We keep losing water-treatment and heating jobs because we can only quote a bare valve. I want a DN80 butterfly valve that shuts by compressed air, with its own electric control valve and a position box, delivered as one unit. If we buy those two units in, the margin goes with them, so I want them to be ours. Plan on 3,000 a year and a build cost of no more than 220 euros. We have turning, milling, gear cutting, grinding and sheet metal in house, and regular suppliers for forgings, rubber, plastics, springs, extrusions, plating, castings in iron, steel and light alloy, and catalogue parts.

It goes between PN16 DN80 pipe flanges in a 114 mm gap. Water is up to 16 bar and 100 °C, from either side. Fitters must be able to take the pipe off one side while the other stays under pressure. Plant air is normally 6 bar, sags to 4 and can reach 8. Control power is 220 V, 50 Hz. If the power fails the valve must stay where it is, and someone must be able to switch it by hand at the valve. The control room needs separate open and shut contacts, and people on the walkway must see the position too. Expect 50,000 open-and-shut cycles.

Pump rooms get hosed down, so IP65. Valves stand side by side: keep it within 260 mm across the pipe, 180 mm along it and 520 mm from the bottom of the flange to the top. One fitter lifts it, so 16 kg at most. Customers swap actuators, control valves and position boxes between makes, so follow ISO 5211, NAMUR and VDI/VDE 3845 where those units meet.

**Design reasoning**

**What the water and the air ask**

Shut at 16 bar, the disc carries 1.6 × π × 40² = 8.0 kN. I estimate 30 N m to turn it in its rubber seat, still to be measured. The actuator must beat that at 4 bar with a good margin, then survive its own stall at 8 bar, 50,000 times each way.

**A body that holds with one pipe gone**

A wafer body is clamped by long bolts between both pipes, so taking one pipe off releases it. Tapped lugs would hold, but need M16 threads cut in iron, and a stripped one can scrap the body. I choose two full flanges with eight plain 18 mm holes each, in ductile iron. The EPDM liner suits hot water. It is cured in the body, so it stays put when no pipe flange clamps it. Its lips are also the pipe gaskets, with three ridges 0.6 mm proud on each face.

The disc is 41 mm in radius in a 40 mm seat. That squeezes 8 mm of rubber by 1 mm, or 12.5%. At the stem holes the disc's hubs press 1 mm into flats on the liner. It is nickel-plated ductile iron; a stainless disc would work against the 220 euros.

The stem is 420 stainless and drives the disc by a square, without pins. Bushes beside the liner share the 8 kN about equally: the foot bush sees 4,000 / (14 × 14.2) = 20 MPa. A collar under a screwed retainer stops the stem from blowing out. The retainer, and the shoulder where the stem's square begins, lie 3.2 mm below the valve's top. A retainer 2.5 mm proud would shut out actuators with a flat foot or a fixed spigot. A loose 35 mm ring centres our own actuator.

**Enough torque inside the width**

Two opposed pistons with racks turn one pinion. Bore 83 mm and pitch radius 14 mm give 2 × 0.4 × 5,411 × 14 = 61 N m at 4 bar, twice the estimate before friction. At 6 bar it is 91 N m, at 8 bar 121 N m. The stroke is 14 × π/2 = 22 mm.

- A 63 mm bore on the same pinion gives 35 N m at 4 bar, too close to 30. Regaining the torque takes a 24.3 mm pitch radius and a 38 mm stroke. Stroke and rack both lengthen, and with the same end caps the actuator grows from 218 to about 283 mm, past the 260.
- One piston with the same torque needs a 117 mm bore. With the control valve in front and the stops behind, that makes about 192 mm along the pipe, past the 180.

The actuator sits straight on the valve's F05 top. A bracket and coupling would keep it cooler, but some 60 mm more height makes 528 mm, over the 520. How warm its NBR seals and acetal bearings get over 100 °C water has to be measured before release.

The housing is an aluminium extrusion. In iron it would add about 3.5 kg and break the 16 kg limit. Its section already holds the cylinder, the cap-screw holes and the passage that feeds both ends.

A steel cam on the pinion meets two M10 screws, each trimming its end of travel by 5 degrees. At 8 bar a screw takes 121 / 0.015 = 8.1 kN. The stem's squares are 13.85 mm in 14 mm sockets, so the disc can lag by up to 1.7 degrees each way; the fitter sets the stops by the disc, not the pinion.

**Racks whose load reverses**

Each piston pushes 4.3 kN at 8 bar, one way to open and the other to shut. The rack meets the crown in a 6 mm fillet, because a sharp corner there would be the first place to crack. Pockets and cored holes keep that root from becoming a thick, porous lump. An acetal pad behind each rack takes the side thrust.

**Staying put without power**

Springs in the actuator or the control valve would move the disc when the current or air goes, so neither has any that do so. The actuator is double-acting, and a five-port spool has a coil at each end. A short pulse shifts it 4.5 mm, and seal friction holds it. At 4 bar a 20 mm pilot piston pushes 0.4 × 314 = 126 N, against an estimated 23 N of drag. A quarter turn of a red button lifts the same plunger as the coil, so the valve can be switched by hand with the coils dead.

The exhausts leave upward through G1/4 ports that stand outside the NAMUR screws, so all four screws hold the control valve. Ports between the screws would take the place of the upper pair, and a pad with only a diagonal pair of threads couldn't hold the valve. G3/8 ports further out would cut into the pilots' screw holes.

**Showing open and shut**

The box shaft's tang sits in the pinion's slot. Two cams press two roller-lever microswitches, one for each end. The cams sit on 72 splines, so they are set in 5-degree steps by pushing them off against a spring, without tools. Switches and terminals are turned 12 degrees, as one switch post would otherwise stand on a bracket screw. Above, a red and yellow rotor turns behind a mask under a clear dome. The cover screws on over one O-ring and opens after one lock screw.

**Making 3,000 a year**

- Body and disc are sand cast, with draft and machining stock.
- Pistons, end caps, box base and cover are die-cast A380. Pistons and caps are each one shape used twice, so each tool makes 6,000 a year. Milling them from bar would waste metal and time against the cost aim.
- Stem, spool, retainer, centring ring and box shaft are turned. The pinion is hobbed, hardened and ground.
- Pilot housings, buttons, switch cams, rotor, mask and dome are moulded, with draft and even walls.
- Feet are stamped; the bracket's bridge is laser-cut and bent.

Coils, armature tubes, plugs, silencers, the air shut-off, microswitches, terminals, cable gland, bushes, seals and fasteners are bought.

**Order of assembly**

1. Cure the liner in the body, press in the bushes, push in the disc, pass the stem down, fit retainer and plug.
2. Hold the stop cam in the housing, pass the pinion up through it, and clip it. Mesh both pistons together, then fit caps and stops.
3. Lay the centring ring in the valve's top and bolt the actuator over it, then the control valve to the actuator. Screw in the silencers with sealant.
4. Build and wire the box, lock its cover and add the bridge. Bolt the feet to the actuator and the bridge to the feet.

**Check against the brief**

- PN16 DN80, 114 mm gap: met in size, at 2 × 57 = 114 mm with the ridges pressed flat, and 200 mm flanges drilled on 160 mm.
- Tight at 16 bar both ways, at 100 °C, and with one pipe off: to be tested.
- Safe for the fitter with one pipe off: missed. A stray pulse could then open the valve on him. A padlocked shut-off that vents the actuator is to come in the box, to go in the air line at the control valve, but isn't in the parts list yet. The unit also needs a padlocked clamp on the pinion's flats, which isn't in the model and holds up its release. What the clamp braces against has to be worked out, since at 8 bar it must hold 121 N m, and so has its fit on flats that the stops let stand 5 degrees either way.
- Air 4 to 8 bar: 61 N m at the lowest; to be tested, as the 30 N m is an estimate.
- 220 V, 50 Hz: met by the bought coils, rated for both.
- Stays put on power failure: to be tested, as it rests on seal friction. If the air goes too, only friction holds the disc.
- Switching by hand: met while there is air, as the button lifts the plunger its full 1.4 mm. Without it, a 16 mm spanner turns the pinion.
- Contacts and visible position: provided. The switches should trip about 5 degrees before open and 8 before shut; to be tested.
- 50,000 cycles: to be tested. The rack's tooth gaps at 8 bar are the doubt; the reversing stress at their roots must be worked out first.
- IP65: missed until the pilots' vents are shielded, then to be tested. The control valve's exhaust ports open upward, so each has a short silencer with a rubber flap that keeps out hose water. The pilots also vent through open holes in the coil nuts and slots underneath; these need shields, which aren't drawn yet.
- 260 × 180 × 520 mm: met, at 232 × 158 × 468 mm.
- 16 kg: met, at about 14 kg.
- Interchange: met at the actuator's air pad and the control valve (M5 on 24 × 32 mm, ports 24 mm apart), at the actuator's top and the box's bracket (M5 on 80 × 30 mm, shaft 20 mm high, 4 mm slot), and at the valve's top. The valve's top has the F05 bolts on 50 mm and the 14 mm square. It takes actuators with a 35 mm centring recess over the loose ring, and those with a flat foot or a fixed spigot once the ring is lifted out. The control valve fits pads with four threads or only a diagonal pair.
- 220 euros: not costed; quotes for 3,000 a year must settle it. The plated disc, shared castings and extrusion serve it; making the control valve ourselves has yet to prove cheaper than buying.

Trade-offs I accept: only 1 mm of wall between the control valve's inlet thread and its screw holes, and 1.3 mm beside its exhaust threads; exhaust threads only 10 mm deep, for short silencers; all ports briefly joined as the spool passes mid-stroke, where a test at 4 bar must show that it doesn't stall; and a worn liner means a relined body. A disc jammed by debris at 8 bar takes the full 121 N m through its hub, with the water's bending on top. A disc that broke with a pipe off would let the water out at the fitter, so the hub is 27 mm thick, at the cost of about 7% of the opening. The water bends it by 4,000 N × 40 mm = 160 N m. Around the 18 mm stem bore, with no help counted from the stem or the plate, that makes 103 MPa, and the torque adds 39 MPa of shear. Together they come to √(103² + 3 × 39²) = 123 MPa, half the 250 MPa at which common ductile iron yields. A 24 mm hub would reach 206 MPa. In such a jam the stem's squares see 121,000 / (0.208 × 13.85³) = 219 MPa of shear, more than annealed 420 bears, so the drawing must call for hardened steel. The jam is still to be tested.

design.py (build123d, millimetres) builds the pieces and their assembly, and ends with product, the parts list, where each made piece names the folder of its shop programs. Its other words: bodies: what moves as one, the first standing still; joins: how the copies of a body hold; joints: a tree, each at 0 in the pose drawn; flexible: thin and springy; stops: copies that meet at the end of a range; couples: gears, screws, belts and cables; followers: pushed along until they touch; springs: their two ends; order: each copy with the way it comes from, and how far; show: about six seconds of the product at work; stands: false if it is held, hung or bolted down; mounted: what a wall, door or bench holds; in_place: wound, tied or threaded where it sits; yearly: how many are made in a year; spec: the ratings, loads, sizes and flows of such a product; turn: leaves its place by turning; harnesses: wires and cables with their ends, holds and runs, cut to length. Part 1 of 3:

FILE: design.py
import math
from typing import NamedTuple

from build123d import *


RIGHT, LEFT, BACK, FRONT, UP, DOWN = (1, 0, 0), (-1, 0, 0), (0, 1, 0), (0, -1, 0), (0, 0, 1), (0, 0, -1)
ON_BASE = (Align.CENTER, Align.CENTER, Align.MIN)
SIDES = (1, -1)
M2, M2_5, M3, M4, M5, M6, M10 = (2, 0.4), (2.5, 0.45), (3, 0.5), (4, 0.7), (5, 0.8), (6, 1), (10, 1.5)  # major diameter, pitch
M8_FINE, M16_FINE, M18_FINE, M88_FINE = (8, 0.75), (16, 1.5), (18, 1.5), (88, 1.5)
G1_4, G3_8 = (13.16, 1.337), (16.66, 1.337)
SINK_M3 = 6.8
LEAD_IN, LEAD_ANGLE = 0.4, 30  # on the edges that O-rings pass
EDGE_BREAK = 0.5  # on cut edges that a hand meets


class Holes(NamedTuple):
    """Like holes: their mouths, the way in, their size, and any thread or countersink."""
    at: list
    along: tuple
    d: float
    depth: float
    thread: tuple = ()
    thread_depth: float = 0
    sink: float = 0


def polar(r, angle):
    return r * math.cos(math.radians(angle)), r * math.sin(math.radians(angle))


def turned(x, y, angle):
    return tuple(Vector(x, y).rotate(Axis.Z, angle))[:2]


def slope(angle):
    return math.tan(math.radians(angle))


def corners(x, y):
    return [(x, y), (-x, y), (-x, -y), (x, -y)]


def level(points, z):
    return [(x, y, z) for x, y in points]


def axial(d, z0, z1, *thread):
    return Holes([(0, 0, z0)], UP if z1 > z0 else DOWN, d, abs(z1 - z0), *thread)


def steps(z, *lengths, lead=0.5):
    """Profile of a stepped shaft that starts at z; each length is (diameter, the z where it ends)."""
    ds, points = [0, *(d for d, _ in lengths), 0], [(0, z)]
    for before, (d, end), after in zip(ds, lengths, ds[2:]):
        points += [(d / 2 - lead, z), (d / 2, z + lead)] if d - before > 2 * lead > 0 else [(d / 2, z)]
        points += [(d / 2, end - lead), (d / 2 - lead, end)] if d - after > 2 * lead > 0 else [(d / 2, end)]
        z = end
    return [*points, (0, z)]


# Valve, about the middle of its bore. Flanges to EN 1092 PN16 DN80, top to ISO 5211 F05.
FLANGE_D, BOLT_CIRCLE, BOLT_HOLE, BOLTS, RAISED_D = 200, 160, 18, 8, 138
FACE_TO_FACE = 114  # EN 558 series 13
LINER_Y = FACE_TO_FACE / 2
RAISED_Y, FLANGE_Y, FLANGE_BACK = LINER_Y - 2, LINER_Y - 5, 35
BARREL_R, BODY_BORE_R, SAND_DRAFT = 57, 48, 1.2
FLANGE_FACE = [(FLANGE_D / 2, FLANGE_Y - 1), (FLANGE_D / 2 - 1, FLANGE_Y), (RAISED_D / 2, FLANGE_Y), (RAISED_D / 2, RAISED_Y - 0.5),
               (RAISED_D / 2 - 0.5, RAISED_Y)]
NECK_D, NECK_COLLAR_R, PAD_D, PAD_UNDER, PAD_TOP = 32, 18.5, 74, 129, 142
BOSS_BOTTOM = -88
F05, SPIGOT_D, SPIGOT_H, SQUARE = corners(*polar(25, 45)), 35, 3, 14
RETAINER_T, SPIGOT_FLOOR = 3, PAD_TOP - SPIGOT_H - 0.2  # another make's spigot fits above the retainer
RECESS_Z = SPIGOT_FLOOR - RETAINER_T
SEAT_R, SEAT_HALF, MOUTH_R, LIP_R, LINER_FLAT = 40, 14, 44, 63, 38
RIDGES, RIDGE_R, RIDGE_H = (51, 56, 61), 1.2, 0.6
SQUEEZE, STEM_GRIP = 1, 1  # of the liner, by the disc and on the stem
DISC_R, DISC_END = SEAT_R + SQUEEZE, LINER_FLAT + SQUEEZE
DISC_RIM, DISC_MIDDLE, HUB_D, COLLAR_D, COLLAR_Z = 4.5, 11, 27, 28, 31
MARK_X, MARK_PAD, MARK_Y = 26, (9, 13), 5
STEM_D, STEM_FOOT_D, STEM_COLLAR_D, DRIVE_D, DRIVE_CORNER, DRIVE_Z = 18, 14, 21, 16.5, 2.5, (-37, -9)
FIT, BUSH_GRIP, BUSH_CHAMFER = 0.05, 0.04, 0.4  # running clearance, off the shaft; a bush's oversize and inner chamfers, as sold
STEM_BOTTOM, STEM_COLLAR_Z, STEM_TOP = -65, RECESS_Z - 7.5, PAD_TOP + 16
STEM = [(STEM_FOOT_D - FIT, DRIVE_Z[0]), (DRIVE_D, DRIVE_Z[1]), (STEM_D - FIT, STEM_COLLAR_Z),
        (STEM_COLLAR_D - 0.15, RECESS_Z - 0.3), (STEM_D - FIT, STEM_TOP)]
STEM_SQUARES, STEM_FLATS = [DRIVE_Z, (SPIGOT_FLOOR, STEM_TOP)], SQUARE - 0.15  # milled flats slip into broached squares
DISC_BORE = axial(STEM_D, DISC_END, DRIVE_Z[1] - 1.5)  # wider than the square below it, so that the broach passes
STEM_GROOVE = (17.7, RECESS_Z - 5.2, 2.6)  # grooves: root diameter, lower edge, width
NECK_BUSH, FOOT_BUSH = (STEM_D, 20, 20), (STEM_FOOT_D, 16, 15)  # rings: bore, outside, length
RETAINER_SCREWS = [(s * 13.5, 0) for s in SIDES]
RETAINER = (STEM_D + 0.5, SPIGOT_D - 0.1, RETAINER_T)
CENTRING_RING = (26, SPIGOT_D - 0.1, 5.9)  # loose, between the valve's recess and the actuator's
FLANGE_HOLES = [Holes([(x, s * FLANGE_Y, z) for x, z in (polar(BOLT_CIRCLE / 2, (k + 0.5) * 360 / BOLTS) for k in range(BOLTS))],
                      (0, -s, 0), BOLT_HOLE, 19, sink=BOLT_HOLE + 2 * EDGE_BREAK) for s in SIDES]
FLANGE_EXITS = [Holes([(x, s * (FLANGE_BACK + abs(x) * slope(SAND_DRAFT) - EDGE_BREAK), z) for x, _, z in holes.at],  # chamfers on the drafted backs
                      (0, s, 0), BOLT_HOLE, 2, sink=holes.sink + 2 * EDGE_BREAK) for s, holes in zip(SIDES, FLANGE_HOLES)]
PAD_HOLES = Holes(level(F05, PAD_TOP), DOWN, 7, 15)
PAD_RECESS = axial(SPIGOT_D, PAD_TOP, RECESS_Z)
STEM_SEATS = [axial(STEM_COLLAR_D, RECESS_Z, STEM_COLLAR_Z - 1.5), axial(NECK_BUSH[1], PAD_TOP, SEAT_R),
              axial(FOOT_BUSH[1], -SEAT_R, -70)]
RETAINER_TAPS = Holes(level(RETAINER_SCREWS, RECESS_Z), DOWN, 2.5, 10, M3, 8)
RETAINER_HOLES = Holes(level(RETAINER_SCREWS, RETAINER_T), DOWN, 3.4, RETAINER_T, sink=SINK_M3)
PLUG_TAP = axial(16.5, BOSS_BOTTOM, -68, M18_FINE, 15)

# Actuator
ACTUATOR_L, ACTUATOR_H, ACTUATOR_W, DECK_W, CYLINDER_D = 152, 108, 100, 66, 83
END_X, DECK_Z, REAR_Y = ACTUATOR_L / 2, ACTUATOR_H / 2, ACTUATOR_W / 2
NAMUR_Y, NAMUR_Z, NAMUR_X, NAMUR_RISE, NAMUR_HALF = -64, -9, 12, 16, 21  # NAMUR pad: ports 24 apart, M5 on 24 x 32
SHOULDER = [(DECK_W / 2, DECK_Z, 2), (DECK_W / 2, 48, 2), (39, 48, 3), (REAR_Y, 40, 3)]  # y, z, corner radius
UPPER_HALF = [*SHOULDER[::-1], *[(-y, z, r) for y, z, r in SHOULDER], (-REAR_Y, NAMUR_Z + NAMUR_HALF + 7, 2), (NAMUR_Y, NAMUR_Z + NAMUR_HALF, 1)]
OUTLINE = [*[(y, -z, r) for y, z, r in SHOULDER], *UPPER_HALF, (NAMUR_Y, NAMUR_Z - NAMUR_HALF, 1), *[(-y, -z, r) for y, z, r in SHOULDER[::-1]]]
PASSAGE, PASSAGE_D, NOTCH_L, NOTCH_W, NOTCH_DEPTH = (-44, -14), 4.5, 8, 4, 4  # feeds both ends of the cylinder
CYLINDER_ENDS, CYLINDER_LEAD = [Holes([(s * END_X, 0, 0)], (-s, 0, 0), CYLINDER_D, END_X) for s in SIDES], 0.7
CAP_SCREWS = corners(41, 38)
CAP_FLANGE, CAP_H, CAP_R, CAP_END_R, CAP_WALL = 8, 33, 45, 43, 4
CAP_SEAL, CAP_SEAL_AT, CAP_GROOVE = (92, 2), (-3.3, 0), (2.5, 1.6)  # O-rings: bore, cord
CAP_HOLES = Holes(level(CAP_SCREWS, 0), UP, 6.6, CAP_FLANGE)
MODULE, TEETH, SHIFT, PRESSURE_ANGLE, BACKLASH, FACE_W = 2, 14, 0.3, 20, 0.12, 42
PITCH_R, TOOTH_PITCH = MODULE * TEETH / 2, math.pi * MODULE
RACK_LINE = PITCH_R + SHIFT * MODULE
TRAVEL, STOP_TRIM = 90, 5
STROKE = PITCH_R * math.radians(TRAVEL)
PINION_BOTTOM, PINION_TOP, SLOT = SPIGOT_H - DECK_Z, DECK_Z + 20, 4  # VDI/VDE 3845: 20 high, slot 4 x 4
LOWER_BUSH, UPPER_BUSH, THRUST_WASHER, SHIM = (32, SPIGOT_D, 4), (20, 22, 8), (20.2, 30, 1), (20, 28, 1)
ROOF_Z, STOP_CAM_Z, STOP_CAM_T, STOP_CAM_H, STOP_CAM_R, STOP_FACE, HEXAGON = 42, 23, 10, 17.7, 24, 15, 21
PINION = [(SPIGOT_D - 0.3, -FACE_W / 2), (2 * (RACK_LINE + MODULE), FACE_W / 2), (24, 40), (UPPER_BUSH[0] - FIT, PINION_TOP)]
HOB_RUN_OUT, BUSH_GROOVE = (24, -FACE_W / 2 - 18, 18), (LOWER_BUSH[0] - FIT, PINION_BOTTOM + 1.2, LOWER_BUSH[2] + 0.1)
SPANNER_FLATS, SPANNER_Z = 16, PINION_TOP - 12  # to turn the valve without air
PINION_GROOVES = [(31.7, -44.5, 2.6), (17.1, 50.9, 2.6), (19, DECK_Z + 2.1, 1.3)]  # two O-rings; DIN 471 circlip
SOCKET_DEPTH, SOCKET_PILOT = 15, axial(14.5, PINION_BOTTOM, PINION_BOTTOM + 18)
PISTON_X, PISTON_D, PISTON_L, PISTON_BOSS, CROWN_T = 32, CYLINDER_D - 0.4, 16, 26, 5
PISTON_PARTING = 1  # the die parts on the skirt's turning stock, off the fillets
RACK_L, RACK_FACE_L, RACK_GAPS, RACK_BACK, RACK_ROOT_R = 60.5, 46, range(-5, 2), 23.5, 0.9
RACK_BLEND, SHOE_BLEND = 6, 1  # fillets at the crown, where the load reverses with every stroke
RACK_POCKET, RACK_POCKET_AT, RACK_CORE_AT = (14, 12, 3), (8.5, -13), (-17, 12.5)  # coring beside and behind the fillet
PISTON_GROOVES = [(77.2, 3, 4.6), (80, 10, 4.1)]  # O-ring; wear ring
SHOE, GUIDE_L, GUIDE_W, GUIDE_Z, PEG_D, PEG_L, PEG_Z = 38.5, 24, 10, -47, 3, 3, 7
PEG_GRIP, DIAMOND = 0.05, (1.2, 2.6)  # one peg is a diamond pin, which grips only across the pad; its half diagonals
PEG_HOLES = Holes([(-SHOE, 0, GUIDE_Z + s * PEG_Z) for s in SIDES], RIGHT, PEG_D, PEG_L + 1)
STOP_X, STOP_L = 15, 45
STOPS = [(s * STOP_X, REAR_Y, STOP_CAM_Z + STOP_CAM_T / 2) for s in SIDES]  # travel stops at the rear
STOP_TAPS, STOP_SEATS = Holes(STOPS, FRONT, 8.5, 31, M10, 28), Holes(STOPS, FRONT, 13, 1.6)  # the washer packs the O-ring into the thread
DECK_HOLES = corners(40, 15)  # VDI/VDE 3845: M5 on 80 x 30
DECK_TAPS = Holes(level(DECK_HOLES, DECK_Z), DOWN, 4.2, 11.5, M5, 9.5)
STUD_TAPS = Holes(level(F05, -DECK_Z), UP, 5, 13, M6, 11)
CAP_TAPS = [Holes([(s * END_X, y, z) for y, z in CAP_SCREWS], (-s, 0, 0), 5, 16, M6, 14) for s in SIDES]
PINION_SEATS = [axial(SPIGOT_D, -DECK_Z, -36), axial(UPPER_BUSH[1], ROOF_Z, ROOF_Z + UPPER_BUSH[2]), axial(UPPER_BUSH[0] + 0.2, ROOF_Z, DECK_Z)]
ROOF_SPOT = axial(32, 36, ROOF_Z)
ROOF_LAND, ROOF_LEAD = axial(PINION_SEATS[2].d, ROOF_Z + UPPER_BUSH[2], DECK_Z), 0.5  # the upper O-ring enters it from the bush
NAMUR_TAPS = Holes([(x, NAMUR_Y, NAMUR_Z + z) for x, z in corners(NAMUR_X, NAMUR_RISE)], BACK, 4.2, 15.5, M5, 13.5)
AIR_PORTS = Holes([(s * NAMUR_X, NAMUR_Y, NAMUR_Z) for s in SIDES], BACK, 11.8, 14.7, G1_4, 12.5)
AIR_WAYS = [Holes([(x, y + AIR_PORTS.depth, z + rise)], BACK, 4, depth)  # to the passage; to the middle chamber
            for (x, y, z), rise, depth in zip(AIR_PORTS.at, (-3.5, 1.5), (5.3, 10))]

# Solenoid valve
BLOCK_L, BLOCK_W, BLOCK_TOP, BLOCK_BOTTOM, BLOCK_EDGE, SPOOL_RISE = 80, 34, 22, -24, 1.5, 1.5
SPOOL_D, SPOOL_STROKE, GALLERY_PITCH, GALLERY_D, GALLERY_W = 12, 4.5, 9, 15, 5.5
GALLERIES = [k * GALLERY_PITCH for k in range(-2, 3)]
LAND_EDGES = [-BLOCK_L / 2, *[x + GALLERY_W / 2 for x in GALLERIES]]
SPOOL_END, TIP_D, TIP_L, SPOOL_WAIST = (BLOCK_L + SPOOL_STROKE) / 2, 5, 4, 7
SPOOL = steps(-SPOOL_END - TIP_L, (TIP_D + 0.08, -SPOOL_END), (SPOOL_D - 0.1, SPOOL_END), (TIP_D + 0.08, SPOOL_END + TIP_L))
SPOOL_SEALS = [s * z for s in SIDES for z in (GALLERY_PITCH - SPOOL_STROKE / 2, GALLERY_PITCH + SPOOL_STROKE / 2, 28)]
SPOOL_GROOVES = [(9.3, z - 1, 2) for z in SPOOL_SEALS]  # greased rings, squeezed a tenth, so that 1.5 bar shifts the spool
SPOOL_WAISTS = [(SPOOL_WAIST, z, 10) for z in (-23, -5, 13)]
INLET = Holes([(0, 0, BLOCK_BOTTOM)], UP, 15.25, 14.7, G3_8, 12.5)  # ISO 228 port underneath
EXHAUSTS = Holes([(s * 22.5, 0, BLOCK_TOP) for s in SIDES], DOWN, 11.8, 12.2, G1_4, 10)  # outside the upper screws
INLET_WAY = axial(5, BLOCK_BOTTOM + INLET.depth, -5)
EXHAUST_WAYS = Holes([(s * 18.7, 0, BLOCK_TOP - EXHAUSTS.depth) for s in SIDES], DOWN, 4, 5)
OUTLETS = Holes([(s * GALLERY_PITCH, BLOCK_W / 2, 0) for s in SIDES], FRONT, 5, 12)
FACE_SEATS = Holes([(s * NAMUR_X, BLOCK_W / 2, -SPOOL_RISE) for s in SIDES], FRONT, 20, 1.6)
BLOCK_SCREWS = [(x, -BLOCK_W / 2, z - SPOOL_RISE) for x, z in corners(NAMUR_X, NAMUR_RISE)]
BLOCK_HOLES, BLOCK_COUNTERBORES = Holes(BLOCK_SCREWS, BACK, 5.3, BLOCK_W), Holes(BLOCK_SCREWS, BACK, 8.8, 11)
EARS, EAR_W, EAR_DEPTH = [(s * 30.5, -s * 13) for s in SIDES], 10, 4
EAR_HOLES = Holes(level(EARS, BLOCK_TOP - EAR_DEPTH), DOWN, 4.5, BLOCK_TOP - BLOCK_BOTTOM - EAR_DEPTH)
PILOT_L, PLATE_T, PILOT_SCREWS, FEED_Z = 29, 3, [(7, 15), (-7, -18)], -15
PILOT_TAPS = [Holes([(s * BLOCK_L / 2, s * y, z) for y, z in PILOT_SCREWS], (-s, 0, 0), 2.5, 11, M3, 9.5) for s in SIDES]
FEED_RUN, FEED_RISE = polar(1, 7)  # the feeds climb over the screw holes to the inlet
PILOT_FEEDS = [Holes([(s * BLOCK_L / 2, 0, FEED_Z)], (-s * FEED_RUN, 0, FEED_RISE), 3, 33.5) for s in SIDES]
FEED_SEATS = [Holes(feed.at, (-s, 0, 0), 6, 1.2) for s, feed in zip(SIDES, PILOT_FEEDS)]
PILOT_BORE, PILOT_PISTON_L, PILOT_GROOVE = 20, 7, (17.4, 2.5, 2)
BULKHEAD, NOZZLE_Z, PLUNGER_ROOM, TUBE_SEAT = (12.5, 16.5), 19.2, 9.5, (13, 3.2)
PILOT_PISTON, PILOT_SOCKET = steps(0, (PILOT_BORE - 0.3, PILOT_PISTON_L), lead=0), axial(TIP_D, 0, TIP_L + 0.5)
VENT_DEPTH, PLATE_INSET = 1, 0.25
PILOT_WALL, PILOT_BOSS_R = 2.5, 4.7
TUBE_D, PLUNGER_D, PLUNGER_L, PLUNGER_LIFT = 10, 8, 24, 1.4
OVERRIDE_D, OVERRIDE_R, OVERRIDE_TIP, OVERRIDE_FLAT, BUTTON_D, BUTTON_H = 6, 2.9, 2.2, 1, 8.5, 6
OVERRIDE_Z = NOZZLE_Z + PLUNGER_LIFT - OVERRIDE_R  # turned on, it holds the plunger on the vent seat
OVERRIDE_AT, OVERRIDE_TURN = Pos(Z=OVERRIDE_Z) * Rot(X=-90), 90
POINTER_R, POINTER_W, POCKET_FLOOR = 5, 2, BLOCK_TOP - 2.2  # a lug under the button stops it at off and on
OVERRIDE_GROOVES = [(4.5, 9, 1.4), (4.2, 14.1, 1.8)]  # O-ring; keeper pin
KEEPER, KEEPER_L = Holes([(-OVERRIDE_R, 15, 24.5)], DOWN, 1.5, 10), 14  # the plate shuts the pin in
OVERRIDE_BORE = Holes([(0, POCKET_FLOOR, OVERRIDE_Z)], FRONT, OVERRIDE_D, POCKET_FLOOR - 2)
WAY_MOUTH = Holes([(0, BLOCK_BOTTOM, sum(BULKHEAD) / 2)], BACK, 2.5, PILOT_WALL)
CROSS_WAYS = [Holes([(0, BLOCK_BOTTOM + PILOT_WALL, sum(BULKHEAD) / 2)], BACK, 1.6, 21.7, M2, 5.2),  # feed to nozzle
              Holes([(BLOCK_W / 2, 0, 17.5)], LEFT, 1.6, 13, M2, 5.2)]  # plunger room to piston
PILOT_WAYS = [Holes([(0, FEED_Z, 0)], UP, 1.5, sum(BULKHEAD) / 2), axial(1.2, NOZZLE_Z, sum(BULKHEAD) / 2),
              Holes([(6.5, 0, BULKHEAD[0])], UP, 1.5, 5)]
PLATE_BORE, PLATE_HOLES = axial(TUBE_D + 0.2, 0, PLATE_T), Holes(level(PILOT_SCREWS, PLATE_T), DOWN, 3.4, PLATE_T, sink=SINK_M3)
COIL_L, COIL_W, COIL_TOP, COIL_BOTTOM, COIL_NUT_D, COIL_NUT_L = 34, 28, 13, -21, 23.5, 10
COIL_END = PILOT_L + PLATE_T + COIL_L
BLADES = [Pos(-9, 0), Pos(9, 0), Pos(0, 8) * Rot(Z=90)]  # EN 175301-803 form A: two poles 18 apart, and earth
PLUG_L, PLUG_W, PLUG_H, PLUG_NECK_D, PLUG_NECK_L, PLUG_NECK_DROP, CONTACT = 33, 26, 32, 21, 18, 21, (3.5, 7.5, 20)
BLADE, GASKET_T, GASKET_GAP = (0.8, 6.3), 1.5, 1.2
PLUG_INSERT_H, PLUG_SCREW_SEAT, PLUG_NECK = 16, 24, Pos(-PLUG_L / 2, 0, -PLUG_NECK_DROP) * Rot(Y=-90)

# Bracket and switch box
SHEET_T, BEND_R, BRACKET_W, BRACKET_H, LEG_X, FOOT_X, FOOT_H, LEG_BOTTOM = 2, 1, 50, 23.5, 24, 49, 16.5, 4.5
FOOT_SLOT, FOOT_SLOT_X, LEG_BOLT_Y, LEG_BOLT_Z, LEG_HOLE, BRIDGE_HOLE, BOX_BOLT_HOLE = (18, 5.5), 37, 15, 10, 4.5, 24, 6.6
BRACKET_CORNER = 3
LEG_HOLES = Holes([(LEG_X + SHEET_T, s * LEG_BOLT_Y, LEG_BOLT_Z) for s in SIDES], LEFT, LEG_HOLE, 2 * (LEG_X + SHEET_T))
BOX_R, SEAM_Z, RIM_Z, BOWL_R, FLOOR, BASE_H, BASE_INSIDE_R = 48, 24, 17, 43, (1.5, 5), 38, 39.5
RIM_R, BASE_GROOVE = BOX_R - 0.5, (85.2, SEAM_Z + 2, 3)
BASE_SPIGOT = [(M88_FINE[0] / 2, SEAM_Z), (M88_FINE[0] / 2, BASE_H - 1), (M88_FINE[0] / 2 - 1, BASE_H)]
BOX_SHAFT_D, BOX_BUSH, BOX_HUB_D, BOX_HUB_Z = 10, (10, 12, 8), 18, 14
LUG_ANGLES = (-142, -38)
LOCK_Y, LOCK_EAR_W, BASE_EAR_H, COVER_EAR_H = 52, 9, 8, 5  # the threads are timed to two ears, where a screw locks the cover
LOCK_TAP = Holes([(0, LOCK_Y, SEAM_Z)], DOWN, 3.3, BASE_EAR_H + 3, M4, BASE_EAR_H + 1.5)
LOCK_HOLE = Holes([(0, LOCK_Y, 0)], UP, 4.5, COVER_EAR_H + 1)
ENTRY_X, ENTRY_Y, ENTRY_Z, ENTRY_BOSS_D = 48, 20, 12.5, 21
ENTRIES = [Holes([(s * ENTRY_X, ENTRY_Y, ENTRY_Z)], (-s, 0, 0), 14.5, 21, M16_FINE, 11) for s in SIDES]
BOX_TAPS = Holes(level(F05, 0), UP, 5, 11.5, M6, 9.8)
BASE_SEATS = [axial(BOX_BUSH[1], BOX_HUB_Z, BOX_HUB_Z - BOX_BUSH[2]), axial(BOX_SHAFT_D, BOX_HUB_Z - BOX_BUSH[2], 0)]  # bush; seal land
SWITCH_L, SWITCH_W, SWITCH_T, SWITCH_HOLES = 27.8, 15.9, 10.3, [(s * 11.1, -s * 5.15) for s in SIDES]  # V3 size
LEVER_HINGE, LEVER_TILT, LEVER_SWING, LEVER_FACE, ROLLER_AT, ROLLER_D = (-11.5, 8.2), 6.9, 6.8, 0.9, (25, 3.6), 4.8
SWITCH_LUGS, LUG_L = [(SWITCH_L / 2, y) for y in (5, 0, -5)], 4  # NC, NO, common
WORKS_ANGLE, SWITCH_X, SWITCH_Y, SWITCH_Z = 12, -6.2, -25.7, 16  # switches and terminals are turned, so that their posts miss the bracket's bolts
SWITCH_LEVELS, PRESSED = (SWITCH_Z + SWITCH_T / 2, SWITCH_Z + 1.5 * SWITCH_T), (0, 6.1)  # open, shut; each lever's swing
SWITCH_POSTS = [turned(SWITCH_X + x, SWITCH_Y + y, WORKS_ANGLE) for x, y in SWITCH_HOLES]
SWITCH_TAPS = Holes(level(SWITCH_POSTS, SWITCH_Z), DOWN, 2.5, 7, M3, 5.5)
POLES, POLE_PITCH, STRIP_W, STRIP_H, STRIP_BODY, STRIP_HOLE, STRIP_X, STRIP_Z = 4, 8, 16.5, 13, 6.4, 2.7, 23.5, 35.5
TERMINAL_D, TERMINAL_BORE, TERMINAL_L, WIRE_Z, CLAMP_Y, CLAMP_NECK = 4.4, 2.8, 12.5, 3.4, 4.2, 9.75
POLE_X = [(k - (POLES - 1) / 2) * POLE_PITCH for k in range(POLES)]
CLAMPS, CLAMP_TIP = [(x, s * CLAMP_Y) for x in POLE_X for s in SIDES], WIRE_Z + TERMINAL_BORE / 2
STRIP_TAPS = Holes(level([polar(s * x, WORKS_ANGLE) for s in SIDES for x in (STRIP_X, STRIP_X + POLE_PITCH)], STRIP_Z), DOWN, 2.05, 7.5, M2_5, 6.5)
INNER_EARTH = Holes([(0, 29, 14)], DOWN, 3.3, 8.5, M4, 7.4)
OUTER_EARTH = Holes([(-ENTRY_X, -5, 10)], RIGHT, 3.3, 8.5, M4, 7.4)
CAM_R, CAM_LOBE_R, CAM_DWELL, CAM_RAMP, CAM_T, CAM_ANGLES = 10, 13, 26, 20, 4, (-155, -35)  # open, shut
CAM_GAP, CAM_LIFT, CAM_SLEEVE, SPRING_D, SPRING_WIRE = 7.3, 2.5, (13, 16), 12.4, 0.7
SPLINES, SPLINE_R, SPLINE_DEPTH, SPLINE_L, CAM_HUB_D, CAM_HUB_L = 72, 8.4, 0.5, 2, 14, 6.5
CAM_MIDDLE, CAM_SEAT = SWITCH_Z + SWITCH_T, CAM_GAP / 2 + CAM_T - SPLINE_L
HUB_GATE_Y = SPLINE_R - 1.2  # a flat keeps the gate's vestige clear of the cam
HUB_PIN = Holes([(CAM_HUB_D / 2, 0, 4)], LEFT, 2, CAM_HUB_D)
SHAFT_PIN_HOLES = Holes([(BOX_SHAFT_D / 2, 0, CAM_MIDDLE + s * (CAM_SEAT + HUB_PIN.at[0][2])) for s in SIDES], LEFT, HUB_PIN.d, BOX_SHAFT_D)
TANG_Z = PINION_TOP - DECK_Z - BRACKET_H
SHAFT_BOTTOM, SHAFT_TOP, SHAFT_FLATS, SHAFT_FLAT_L = TANG_Z - SLOT + 0.5, 88, 7, 16  # the rotor is on the flats before the cover's thread starts
BOX_SHAFT, TANG = steps(SHAFT_BOTTOM, (BOX_SHAFT_D - FIT, SHAFT_TOP), lead=0.8), SLOT - FIT
SHAFT_GROOVES = [(7.6, 2, 2), (7.6, 65, 2), (8, -1.15, 1.05)]  # two O-rings; DIN 6799 clip
COVER_H, EAVE_Z, ROOF_ANGLE, CROWN_R, COVER_WALL, COVER_HUB_Z, DRAFT = 45, 27, 40, 28.5, 5, 31, 1
EAVE_R = BOX_R - EAVE_Z * slope(DRAFT)
COVER_MOUTH, COVER_THREAD, COVER_RELIEF = axial(88.4, 0, 5.5), 14.5, 3.5
COVER_SEATS = [axial(BOX_BUSH[1], COVER_HUB_Z, COVER_HUB_Z + BOX_BUSH[2]), axial(BOX_SHAFT_D, COVER_HUB_Z + BOX_BUSH[2], COVER_H)]
DOME_R, DOME_WALL, DOME_RIM, DOME_SCREWS, DOME_LUG_D, DOME_LUG_H = 25.5, 2, 3, corners(21.5, 21.5), 11.5, 6
DOME_TAPS = Holes(level(DOME_SCREWS, COVER_H), DOWN, 3.3, 7.5, M4, 6.2)
DOME_SEAL, DOME_GROOVE = (50, 1.5), (2, 1.15)
DOME_COUNTERBORE = 8  # DIN 974, for M4
MASK_R, MASK_ANGLE, MASK_CROWN, ROTOR_R, SHELL_T = 23.2, 100, 10, 20.5, 1.5
MASK_GATE_X = MASK_R - 0.4  # a flat keeps the gate's vestige clear of the dome
MASK_SEATS = Holes([(0, s * (MASK_R - 1.2), COVER_H) for s in SIDES], DOWN, 2.2, 2.3)  # pegs key the mask to the cover
NAMEPLATE_T, NAMEPLATE_R, NAMEPLATE_ANGLES, NAMEPLATE_SCREW = 0.5, (31, 37.5, 45), (31, 66), (41.2, 57)
LABEL_T, LABEL_H, LABEL_Z, LABEL_ANGLE, LABEL_CORNER = 0.2, 20, 14, 84, 1.5
LABEL_R, ROTOR_Z = BOX_R - LABEL_Z * slope(DRAFT) + 0.05, SEAM_Z + COVER_H + 0.6


def roof_z(r):
    return EAVE_Z + (EAVE_R - r) * slope(ROOF_ANGLE)


def roof_holes(*sizes, lift=0):
    """Holes for the nameplate's screws, square to the cover's cone."""
    r, angle = NAMEPLATE_SCREW
    up, out = polar(1, ROOF_ANGLE)
    return [Holes([(*polar(r + lift * out, a), roof_z(r) + lift * up)], (*polar(-out, a), -up), *sizes) for a in (-90 - angle, -90 + angle)]


NAMEPLATE_PILOTS, NAMEPLATE_HOLES = roof_holes(1.6, 4.9, M2, 4.2), roof_holes(2.5, 2, lift=1)

# Where the units stand
PIPE_Z = FLANGE_D / 2
ACTUATOR_Z = PIPE_Z + PAD_TOP + DECK_Z
SPOOL_Y, SPOOL_Z = NAMUR_Y - BLOCK_W / 2, ACTUATOR_Z + NAMUR_Z + SPOOL_RISE
BOX_Z = ACTUATOR_Z + DECK_Z + BRACKET_H


# Features that many pieces share

def outline(points):
    """A face through the points (u, v) or (u, v, corner radius)."""
    clockwise = sum(a[0] * b[1] - b[0] * a[1] for a, b in zip(points, points[1:] + points[:1])) < 0
    with BuildSketch() as sketch:
        with BuildLine():
            Polyline(*[p[:2] for p in (points[::-1] if clockwise else points)], close=True)
        make_face()
        for u, v, radius in (p for p in points if len(p) == 3):
            fillet(sketch.vertices().sort_by_distance((u, v, 0))[0], radius)
    return sketch.face()


def spun(profile, plane=Plane.XZ):
    """A profile (radius, height) revolved about the plane's second axis."""
    return Solid.revolve(plane * outline(profile), 360, Axis(plane.origin, plane.y_dir))


def ring(bore, outside, length, z=0):
    return spun([(bore / 2, z), (outside / 2, z), (outside / 2, z + length), (bore / 2, z + length)])


def bush(bore, outside, length):
    half = [(bore / 2, length / 2 - BUSH_CHAMFER), (bore / 2 + BUSH_CHAMFER, length / 2), ((outside + BUSH_GRIP) / 2, length / 2)]
    return spun([(r, z + length / 2) for r, z in both_ways(half)])


def post(d, z0, z1, draft=0):
    """A round boss or core of diameter d at z0, which widens by its draft toward z1."""
    return spun([(0, z0), (d / 2, z0), (d / 2 + abs(z1 - z0) * slope(draft), z1), (0, z1)])


def facing(at, way):
    return Plane(at, z_dir=way).location


def drill(*groups):
    for holes in groups:
        with Locations(*[facing(at, holes.along) for at in holes.at]):
            Cylinder(holes.d / 2, holes.depth, align=ON_BASE, mode=Mode.SUBTRACT)
            if holes.thread:
                Cylinder(holes.thread[0] / 2, holes.thread_depth, align=ON_BASE, mode=Mode.SUBTRACT)
            if holes.sink:
                Cone(holes.sink / 2, 0, holes.sink / 2, align=ON_BASE, mode=Mode.SUBTRACT)


def lead_in(*groups, size=LEAD_IN):
    for holes in groups:
        with Locations(*[facing(at, holes.along) for at in holes.at]):
            add(post(holes.d - 2 * size, 2 * size / slope(LEAD_ANGLE), 0, LEAD_ANGLE), mode=Mode.SUBTRACT)


def groove(*grooves):
    for root, z, width in grooves:
        add(ring(root, root + 12, width, z), mode=Mode.SUBTRACT)


def beyond_flats(across_x, across_y, z0, z1):
    """What is milled off a shaft to leave two or four flats."""
    with BuildPart() as waste:
        with BuildSketch(Plane.XY.offset(z0)):
            Circle(across_x + across_y)
            Rectangle(across_x, across_y, mode=Mode.SUBTRACT)
        extrude(amount=z1 - z0)
    return waste.part


def both_ways(half):
    return [*half, *[(p[0], -p[1], *p[2:]) for p in half[::-1]]]


# Valve

def ridged(low, high, plane=Plane.XY):
    """A slab across the plane's second axis, whose faces have draft to both sides of the sand mould's parting."""
    fall = FLANGE_D * slope(SAND_DRAFT)
    section = [(-FLANGE_D, low + fall), (0, low), (FLANGE_D, low + fall), (FLANGE_D, high - fall), (0, high), (-FLANGE_D, high - fall)]
    return Solid.extrude(plane.offset(-FLANGE_D) * outline(section), plane.z_dir * 2 * FLANGE_D)


def body_casting():
    with BuildPart() as flange:
        add(spun([(0, FLANGE_BACK - 1), (FLANGE_D / 2, FLANGE_BACK - 1, 6), *FLANGE_FACE, (0, RAISED_Y)], Plane.XY))
        add(ridged(FLANGE_BACK, FACE_TO_FACE), mode=Mode.INTERSECT)
    with BuildPart() as body:
        add(spun(both_ways([(BARREL_R, FLANGE_BACK - 1.4, 4), (BARREL_R + 10, FLANGE_BACK + 3), (0, FLANGE_BACK + 3)]), Plane.XY))
        add(spun([(0, BOSS_BOTTOM), (NECK_D / 2, BOSS_BOTTOM), (NECK_D / 2, PAD_UNDER - 5, 3), (NECK_COLLAR_R, PAD_UNDER - 2),
                  (NECK_COLLAR_R, PAD_UNDER), (PAD_D / 2, PAD_UNDER), (PAD_D / 2, PAD_TOP), (0, PAD_TOP)]))
        fillet(body.edges(Select.NEW), 4)
        add([flange.part, flange.part.rotate(Axis.Z, 180)])
    return body.part


def make_valve_body():
    with BuildPart() as body:
        add(body_casting())
        for z in (BOSS_BOTTOM, PAD_UNDER, PAD_TOP):
            chamfer(body.faces().filter_by(Plane.XY).filter_by_position(Axis.Z, z - 1, z + 1)[0].outer_wire().edges(), EDGE_BREAK)
        Cylinder(BODY_BORE_R, FACE_TO_FACE, rotation=(90, 0, 0), mode=Mode.SUBTRACT)
        drill(*FLANGE_HOLES, *FLANGE_EXITS, PAD_HOLES, PAD_RECESS, *STEM_SEATS, RETAINER_TAPS, PLUG_TAP)
        lead_in(STEM_SEATS[0])
    return body.part


def make_liner():
    with BuildPart() as liner:
        add(spun(both_ways([(SEAT_R, SEAT_HALF), (MOUTH_R, LINER_Y, 3), (LIP_R, LINER_Y), (LIP_R, RAISED_Y), (BODY_BORE_R, RAISED_Y)]), Plane.XY))
        with Locations(*[facing((0, s * (LINER_Y + RIDGE_H - RIDGE_R), 0), BACK) for s in SIDES]):
            for r in RIDGES:
                Torus(r, RIDGE_R)
        with BuildSketch(Plane.YZ):  # flats under the disc's hubs
            for s in SIDES:
                add(outline([(y, s * z) for z, y in both_ways([(LINER_FLAT, SEAT_HALF - 0.5), (SEAT_R + 2, SEAT_HALF + 10)])]))
        extrude(amount=18, both=True)
        drill(axial(STEM_D - STEM_GRIP, 0, BODY_BORE_R), axial(STEM_FOOT_D - STEM_GRIP, 0, -BODY_BORE_R))
    return liner.part


def disc_casting(stock=0):
    with BuildPart() as casting:
        with BuildSketch():
            with BuildLine():
                face = TangentArc((0, DISC_MIDDLE / 2), (DISC_R + 3, DISC_RIM / 2), tangent=(1, 0))
                back = mirror(face, Plane.XZ)
                Line(face @ 0, back @ 0)
                Line(face @ 1, back @ 1)
            make_face()
        revolve(axis=Axis.Y)
        add(spun(both_ways([(HUB_D / 2, COLLAR_Z - 2, 1.5), (COLLAR_D / 2, COLLAR_Z, 1.5), (COLLAR_D / 2, DISC_R + 4), (0, DISC_R + 4)])))
        for s in SIDES:
            with BuildSketch(Plane((0, 0, 0), x_dir=RIGHT, z_dir=(0, s, 0))):  # pads for the foundry's marks
                with GridLocations(2 * MARK_X, 0, 2, 1):
                    RectangleRounded(MARK_PAD[0] + 1, MARK_PAD[1] + 1, 1.5)
            extrude(amount=MARK_Y, taper=5)
        Sphere(DISC_R + stock, rotation=(0, 0, 45), mode=Mode.INTERSECT)
        Box(FLANGE_D, FLANGE_D, 2 * (DISC_END + 3 * stock), mode=Mode.INTERSECT)
    return casting.part


def make_disc():
    with BuildPart() as disc:
        add(disc_casting())
        drill(DISC_BORE)
        with BuildSketch():  # driving square
            RectangleRounded(SQUARE, SQUARE, DRIVE_CORNER)
        extrude(amount=-DISC_END, mode=Mode.SUBTRACT)
    return disc.part


def make_stem():
    with BuildPart() as stem:
        add(spun(steps(STEM_BOTTOM, *STEM)))
        groove(STEM_GROOVE)
        add([beyond_flats(STEM_FLATS, STEM_FLATS, *span) for span in STEM_SQUARES], mode=Mode.SUBTRACT)
    return stem.part


def make_retainer():
    with BuildPart() as retainer:
        add(ring(*RETAINER))
        drill(RETAINER_HOLES)
    return retainer.part


def make_centring_ring():
    return ring(*CENTRING_RING)


# Actuator

def housing_section(bore):
    with BuildSketch() as section:
        add(outline(OUTLINE))
        for places, d in (([(0, 0)], bore), ([PASSAGE], PASSAGE_D), (CAP_SCREWS, CAP_TAPS[0].d)):
            with Locations(*places):
                Circle(d / 2, mode=Mode.SUBTRACT)
    return section.face()


def make_housing():
    with BuildPart() as housing:
        extrude(Plane.YZ * housing_section(CYLINDER_D), END_X, both=True)
        with BuildSketch(Plane.YZ.offset(END_X), Plane.YZ.offset(-END_X)):  # notches from the passage to the cylinder
            with Locations((PASSAGE[0] + NOTCH_L / 2, PASSAGE[1])):
                SlotCenterToCenter(NOTCH_L, NOTCH_W)
        extrude(amount=NOTCH_DEPTH, both=True, mode=Mode.SUBTRACT)
        drill(*PINION_SEATS, ROOF_SPOT, STUD_TAPS, DECK_TAPS, *CAP_TAPS, STOP_TAPS, STOP_SEATS, AIR_PORTS, *AIR_WAYS, NAMUR_TAPS)
        lead_in(*CYLINDER_ENDS, size=CYLINDER_LEAD)
        lead_in(PINION_SEATS[0])
        lead_in(ROOF_LAND, size=ROOF_LEAD)
    return housing.part


def cap_casting(stock=0):
    with BuildPart() as casting:
        extrude(outline(both_ways(UPPER_HALF)), CAP_FLANGE, dir=UP)  # symmetric: turned over, it fits the other end
        draft(casting.faces().filter_by(Plane.XY, reverse=True), Plane.XY, 1.7)
        if stock:
            extrude(outline(both_ways(UPPER_HALF)), stock, dir=DOWN)
        add(spun([(0, CAP_FLANGE - 1), (CAP_R + 2, CAP_FLANGE - 1), (CAP_R + 2, CAP_FLANGE), (CAP_R, CAP_FLANGE, 1), (CAP_END_R, CAP_H, 6), (0, CAP_H)]))
        add(spun([(0, -1), (CAP_R - CAP_WALL, -1), (CAP_END_R - CAP_WALL, CAP_H - CAP_WALL, 3), (0, CAP_H - CAP_WALL)]), mode=Mode.SUBTRACT)
    return casting.part


def make_end_cap():
    with BuildPart() as cap:
        add(cap_casting())
        with Locations(CAP_SEAL_AT):
            add(ring(sum(CAP_SEAL) - CAP_GROOVE[0], sum(CAP_SEAL) + CAP_GROOVE[0], CAP_GROOVE[1]), mode=Mode.SUBTRACT)
        drill(CAP_HOLES)
    return cap.part


def piston_arm(half, blend):
    """A drafted section that hangs from the crown's face, with a fillet round its root."""
    with BuildPart() as arm:
        Cylinder(PISTON_D / 2, 1, align=ON_BASE)
        with BuildSketch(Plane((0, 0, 0), x_dir=RIGHT, z_dir=DOWN)):
            add(outline(both_ways(half)))
        extrude(amount=RACK_L, taper=0.7)
        fillet(arm.faces().filter_by(Plane.XY).sort_by(Axis.Z)[1].inner_wires()[0].edges(), blend)
    return arm.part


def piston_casting(stock=0):
    """Crown, skirt and chucking boss along +z; the rack, its web and its shoe hang below at -x."""
    tip, floor = RACK_LINE - MODULE - 1, RACK_LINE + 1.25 * MODULE - 1.6 * stock
    root = (TOOTH_PITCH / 2 + BACKLASH) / 2 - 1.25 * MODULE * slope(PRESSURE_ANGLE)
    with BuildPart() as casting:
        add(spun([(0, 0), (PISTON_D / 2 + 1.4 * stock, 0), (PISTON_D / 2 + 1.6 * stock, PISTON_PARTING),
                  (PISTON_D / 2 + stock, PISTON_L), (36, PISTON_L), (35.4, 5, 2), (28.8, 5, 2),
                  (28, PISTON_BOSS), (24.8, PISTON_BOSS), (24, CROWN_T, 2), (0, CROWN_T)]))
        rack = [(-tip, FACE_W / 2, 1.5), (-RACK_BACK, FACE_W / 2, 1.5)]
        shoe = [(4 - RACK_BACK, 8, 1.5), (-RACK_BACK, 8, 1.5), (-RACK_BACK, 3, 1.5), (3 - SHOE, 3, 1.5),
                (3 - SHOE, 7, 1.5), (-SHOE - 1.2, 7, 1.5)]
        add(piston_arm(rack, RACK_BLEND))
        add(piston_arm(shoe, SHOE_BLEND))
        with BuildSketch(Plane.XZ):
            with Locations(*[(-floor, (k + 0.5) * TOOTH_PITCH - PISTON_X) for k in RACK_GAPS]):
                add(outline(both_ways([(0, root, RACK_ROOT_R), (3 * MODULE, root + 3 * MODULE * slope(PRESSURE_ANGLE))])))
        extrude(amount=FACE_W, both=True, mode=Mode.SUBTRACT)
        with BuildSketch(Plane.YZ.offset(-tip)):  # two pockets and three pins core out the root of the rack
            with Locations(*[(s * RACK_POCKET_AT[0], RACK_POCKET_AT[1]) for s in SIDES]):
                RectangleRounded(*RACK_POCKET)
        extrude(amount=-5, taper=5, mode=Mode.SUBTRACT)
        fillet(casting.edges(Select.LAST).group_by(Axis.X)[0], 1)
        with Locations((4 - RACK_BACK, 0)):
            add(post(4, -10, PISTON_L, 3), mode=Mode.SUBTRACT)
        with Locations(*both_ways([RACK_CORE_AT])):
            add(post(4, -RACK_BLEND / 2, PISTON_L, 3), mode=Mode.SUBTRACT)
    return casting.part


def make_piston():
    with BuildPart() as piston:
        add(piston_casting())
        with Locations((MODULE - RACK_LINE + 2, 0, -RACK_L), (-SHOE - 2, 0, -RACK_L)):  # milled faces of rack and shoe
            Box(4, 2 * FACE_W, RACK_FACE_L, align=ON_BASE, mode=Mode.SUBTRACT)
        groove(*PISTON_GROOVES)
        drill(PEG_HOLES)
    return piston.part


def make_guide_pad():
    with BuildPart() as pad:
        with BuildSketch():
            RectangleRounded(GUIDE_L, GUIDE_W, 2)
        extrude(amount=4, taper=2)
        with Locations((0, 0, -SHOE)):
            Cylinder(CYLINDER_D / 2 - FIT, 2 * GUIDE_L, rotation=(0, 90, 0), mode=Mode.INTERSECT)
        with BuildSketch():
            with Locations((PEG_Z, 0)):
                add(outline([(DIAMOND[0], 0), (0, DIAMOND[1]), (-DIAMOND[0], 0), (0, -DIAMOND[1])]))
                Circle((PEG_D + PEG_GRIP) / 2, mode=Mode.INTERSECT)
            with Locations((-PEG_Z, 0)):
                Circle((PEG_D + PEG_GRIP) / 2)
        extrude(amount=-PEG_L)
    return pad.part


def tooth_gap():
    """The room between two involute teeth, about +x."""
    alpha = math.radians(PRESSURE_ANGLE)
    base, root, tip = PITCH_R * math.cos(alpha), RACK_LINE - 1.25 * MODULE, RACK_LINE + MODULE + 0.5
    half = (TOOTH_PITCH / 2 - 2 * SHIFT * MODULE * math.tan(alpha) + BACKLASH) / (2 * PITCH_R) - math.tan(alpha) + alpha
    rolls = [math.sqrt(tip**2 - base**2) / base * k / 6 for k in range(7)]
    flank = [polar(base * math.hypot(1, t), math.degrees(half + t - math.atan(t))) for t in rolls]
    with BuildSketch() as gap:
        with BuildLine():
            side = Spline(*flank)
            other = mirror(side, Plane.XZ)
            ThreePointArc(side @ 0, (root, 0), other @ 0)
            Line(side @ 1, other @ 1)
        make_face()
    return gap.face()


def make_pinion():
    with BuildPart() as pinion:
        add(spun(steps(PINION_BOTTOM, *PINION)))
        groove(*PINION_GROOVES, BUSH_GROOVE, HOB_RUN_OUT)
        with BuildSketch():
            with PolarLocations(0, TEETH, start_angle=90):
                add(tooth_gap())
        extrude(amount=FACE_W / 2, both=True, mode=Mode.SUBTRACT)
        with BuildSketch(Plane.XY.offset(STOP_CAM_Z)):
            Circle(HEXAGON)
            RegularPolygon((HEXAGON - FIT) / 2, 6, major_radius=False, mode=Mode.SUBTRACT)
        extrude(amount=STOP_CAM_H, mode=Mode.SUBTRACT)
        add(beyond_flats(SPANNER_FLATS, SPANNER_FLATS, SPANNER_Z, PINION_TOP), mode=Mode.SUBTRACT)
        drill(SOCKET_PILOT)
        with Locations((0, 0, PINION_BOTTOM)):  # ISO 5211 square
            Box(SQUARE, SQUARE, SOCKET_DEPTH, align=ON_BASE, mode=Mode.SUBTRACT)
        with Locations((0, 0, PINION_TOP)):
            Box(SLOT, HEXAGON, 2 * SLOT, mode=Mode.SUBTRACT)
    return pinion.part


def stop_cam_casting():
    with BuildPart() as casting:
        with BuildSketch():  # two faces at right angles meet the stop screws
            add(outline([(STOP_FACE, STOP_FACE, STOP_FACE), (0.5 - STOP_CAM_R, STOP_FACE), (0.5 - STOP_CAM_R, -30), (STOP_FACE, -30)]))
            Circle(STOP_CAM_R, mode=Mode.INTERSECT)
        extrude(amount=STOP_CAM_T)
        add(spun([(0, STOP_CAM_T - 1), (STOP_FACE - 0.1, STOP_CAM_T), (STOP_FACE - 1, STOP_CAM_T, 0.8), (STOP_FACE - 1, STOP_CAM_H), (0, STOP_CAM_H)]))
        lead_in(axial(HEXAGON, 0, STOP_CAM_H), size=1.8)
    return casting.part


def make_stop_cam():
    with BuildPart() as cam:
        add(stop_cam_casting())
        with BuildSketch():
            RegularPolygon(HEXAGON / 2, 6, major_radius=False)
        extrude(amount=STOP_CAM_H, mode=Mode.SUBTRACT)
    return cam.part


# Solenoid valve

def make_spool_body():
    with BuildPart() as body:
        with Locations((0, 0, BLOCK_BOTTOM)):
            Box(BLOCK_L, BLOCK_W, BLOCK_TOP - BLOCK_BOTTOM, align=ON_BASE)
        fillet(body.edges().filter_by(Axis.X), BLOCK_EDGE)
        Cylinder(SPOOL_D / 2, BLOCK_L, rotation=(0, 90, 0), mode=Mode.SUBTRACT)
        with Locations(*[(x, 0) for x in GALLERIES]):
            Cylinder(GALLERY_D / 2, GALLERY_W, rotation=(0, 90, 0), mode=Mode.SUBTRACT)
        lead_in(*[Holes([(s * x, 0, 0) for x in LAND_EDGES], (s, 0, 0), SPOOL_D, BLOCK_L) for s in SIDES])
        with BuildSketch(Plane.XY.offset(BLOCK_TOP)):  # seats for manifold screws, open to the side
            for x, y in EARS:
                SlotCenterPoint((x, 2 * y), (x, y), EAR_W)
        extrude(amount=-EAR_DEPTH, mode=Mode.SUBTRACT)
        drill(INLET, INLET_WAY, EXHAUSTS, EXHAUST_WAYS, OUTLETS, FACE_SEATS, BLOCK_HOLES, BLOCK_COUNTERBORES, EAR_HOLES,
              *PILOT_TAPS, *PILOT_FEEDS, *FEED_SEATS)
    return body.part


def make_spool():
    with BuildPart() as spool:
        add(spun(SPOOL))
        groove(*SPOOL_GROOVES, *SPOOL_WAISTS)
    return spool.part


def make_pilot_piston():
    with BuildPart() as piston:
        add(spun(PILOT_PISTON))
        groove(PILOT_GROOVE)
        drill(PILOT_SOCKET)
    return piston.part


def block_section(inset=0):
    w, top, bottom = BLOCK_W / 2 - inset, BLOCK_TOP - inset, BLOCK_BOTTOM + inset
    return [(x, y, BLOCK_EDGE) for x, y in ((w, bottom), (w, top), (-w, top), (-w, bottom))]

def pointer_pocket(depth):
    """The mouth of the override's bore, with a quarter turn of room for its lug."""
    with BuildPart() as pocket:
        with BuildSketch(Plane.XY.offset(POCKET_FLOOR)):
            Circle(POINTER_R + 0.2)
            with Locations((-POINTER_W / 2, POINTER_W / 2)):
                Rectangle(BUTTON_D, BUTTON_D, align=(Align.MIN, Align.MAX), mode=Mode.INTERSECT)
            Circle(OVERRIDE_D / 2 + LEAD_IN)
        extrude(amount=depth)
        add(post(OVERRIDE_D - 2 * LEAD_IN, POCKET_FLOOR - 2 * LEAD_IN / slope(LEAD_ANGLE), POCKET_FLOOR, LEAD_ANGLE))
    return OVERRIDE_AT * pocket.part


def pilot_coring(z, floor, bore, air_way):
    """The room that is left between the walls, the hub round a bore, the screw bosses and an air way."""
    way = UP if floor > z else DOWN
    with BuildPart() as room:
        extrude(Pos(Z=z) * outline(block_section(PILOT_WALL)), abs(floor - z), way, taper=1)
        extrude(Pos(Z=floor) * outline(air_way), -abs(floor - z), way, taper=1, mode=Mode.SUBTRACT)
        add(post(bore + 2 * PILOT_WALL, z, floor, 1), mode=Mode.SUBTRACT)
        with Locations(*PILOT_SCREWS):
            add(post(2 * PILOT_BOSS_R, z, floor, 1), mode=Mode.SUBTRACT)
    return room.part


def pilot_moulding():
    """From the spool body's end along +z: piston room, bulkhead, nozzle and plunger room; cored from both ends."""
    with BuildPart() as housing:
        extrude(outline(block_section()), PILOT_L, dir=UP, taper=0.5)
        add(pilot_coring(0, BULKHEAD[0], PILOT_BORE, [(x, FEED_Z + y, 3) for x, y in corners(3.4, 3.4)]), mode=Mode.SUBTRACT)
        add(pilot_coring(PILOT_L, BULKHEAD[1], TUBE_SEAT[0] - 2, both_ways([(0, 2.1), (BLOCK_W, 2.1)])), mode=Mode.SUBTRACT)
        with BuildSketch(Plane.XY.offset(BULKHEAD[1])):  # rib that carries the override
            with Locations((0, 13.5)):
                Rectangle(OVERRIDE_D + 3.6, 14)
        extrude(amount=KEEPER.at[0][2] - BULKHEAD[1], taper=1)
        add([post(PILOT_BORE - 0.1, BULKHEAD[0], 0, 0.5), post(PILOT_BORE, 1.5, 0, 20), Pos(0, FEED_Z) * post(2.6, BULKHEAD[0] - 1, 0, 0.6)], mode=Mode.SUBTRACT)
        add(spun([(0, NOZZLE_Z), (1.2, NOZZLE_Z), (1.7, BULKHEAD[1]), (PLUNGER_ROOM / 2, BULKHEAD[1]),
                  (PLUNGER_ROOM / 2 + 0.15, PILOT_L - TUBE_SEAT[1]), (TUBE_SEAT[0] / 2, PILOT_L - TUBE_SEAT[1]),
                  (TUBE_SEAT[0] / 2 + 0.05, PILOT_L), (0, PILOT_L)]), mode=Mode.SUBTRACT)
        with Locations(*PILOT_SCREWS):
            add(post(3.2, 0, PILOT_L, 0.5), mode=Mode.SUBTRACT)
        with Locations((5.5, BLOCK_BOTTOM / 2 - 2)):  # vents the back of the piston
            Box(1.5, -BLOCK_BOTTOM, VENT_DEPTH, align=ON_BASE, mode=Mode.SUBTRACT)
        add(pointer_pocket(BUTTON_H), mode=Mode.SUBTRACT)
    return housing.part


def make_pilot_housing():
    with BuildPart() as housing:
        add(pilot_moulding())
        drill(OVERRIDE_BORE, KEEPER, WAY_MOUTH, *CROSS_WAYS, *PILOT_WAYS)
    return housing.part


def make_pilot_plate():
    with BuildPart() as plate:
        extrude(outline(block_section(PLATE_INSET)), PLATE_T, dir=UP)
        drill(PLATE_BORE, PLATE_HOLES)
    return plate.part


def make_override():
    r, top = OVERRIDE_R, BLOCK_TOP + BUTTON_H
    with BuildPart() as override:
        with BuildSketch(Plane.XY.offset(BLOCK_TOP)):  # the lug points across for off, and at its coil for on
            Circle(POINTER_R)
            Rectangle(BUTTON_D, POINTER_W, align=(Align.MIN, Align.CENTER), mode=Mode.INTERSECT)
        extrude(amount=POCKET_FLOOR + 0.2 - BLOCK_TOP)
        add(spun([(0, OVERRIDE_TIP), (r, OVERRIDE_TIP), (r, BLOCK_TOP), (BUTTON_D / 2, BLOCK_TOP), (BUTTON_D / 2, top - 0.3, 1), (0, top)]))
        groove(*OVERRIDE_GROOVES)
        with Locations((0, -OVERRIDE_FLAT - r, OVERRIDE_TIP)):  # its edge lifts the plunger
            Box(2 * r, 2 * r, 2.8, align=ON_BASE, mode=Mode.SUBTRACT)
        with Locations((0, 0, top)):
            Box(BUTTON_D, 1.2, 4, mode=Mode.SUBTRACT)
        with BuildSketch(Plane((1, 0, POCKET_FLOOR - 0.4), x_dir=UP, z_dir=LEFT)):  # cores out the neck
            SlotOverall(4.6, 1.5)
        extrude(amount=r + 1, taper=-3, mode=Mode.SUBTRACT)
    return override.part


# Bracket and switch box

def make_foot():
    x = LEG_X - SHEET_T
    with BuildPart() as foot:
        with BuildSketch(Plane.XZ):
            add(outline([(x, 0, BEND_R + SHEET_T), (FOOT_X, 0), (FOOT_X, SHEET_T), (LEG_X, SHEET_T, BEND_R), (LEG_X, FOOT_H), (x, FOOT_H)]))
        extrude(amount=BRACKET_W / 2, both=True)
        fillet(foot.edges().filter_by(Axis.Z).group_by(Axis.X)[-1] + foot.edges().filter_by(Axis.X).group_by(Axis.Z)[-1], BRACKET_CORNER)
        with BuildSketch():
            with Locations(*[(FOOT_SLOT_X, y) for x, y in DECK_HOLES if x > 0]):
                SlotOverall(*FOOT_SLOT)
        extrude(amount=SHEET_T, mode=Mode.SUBTRACT)
        drill(LEG_HOLES)
    return foot.part
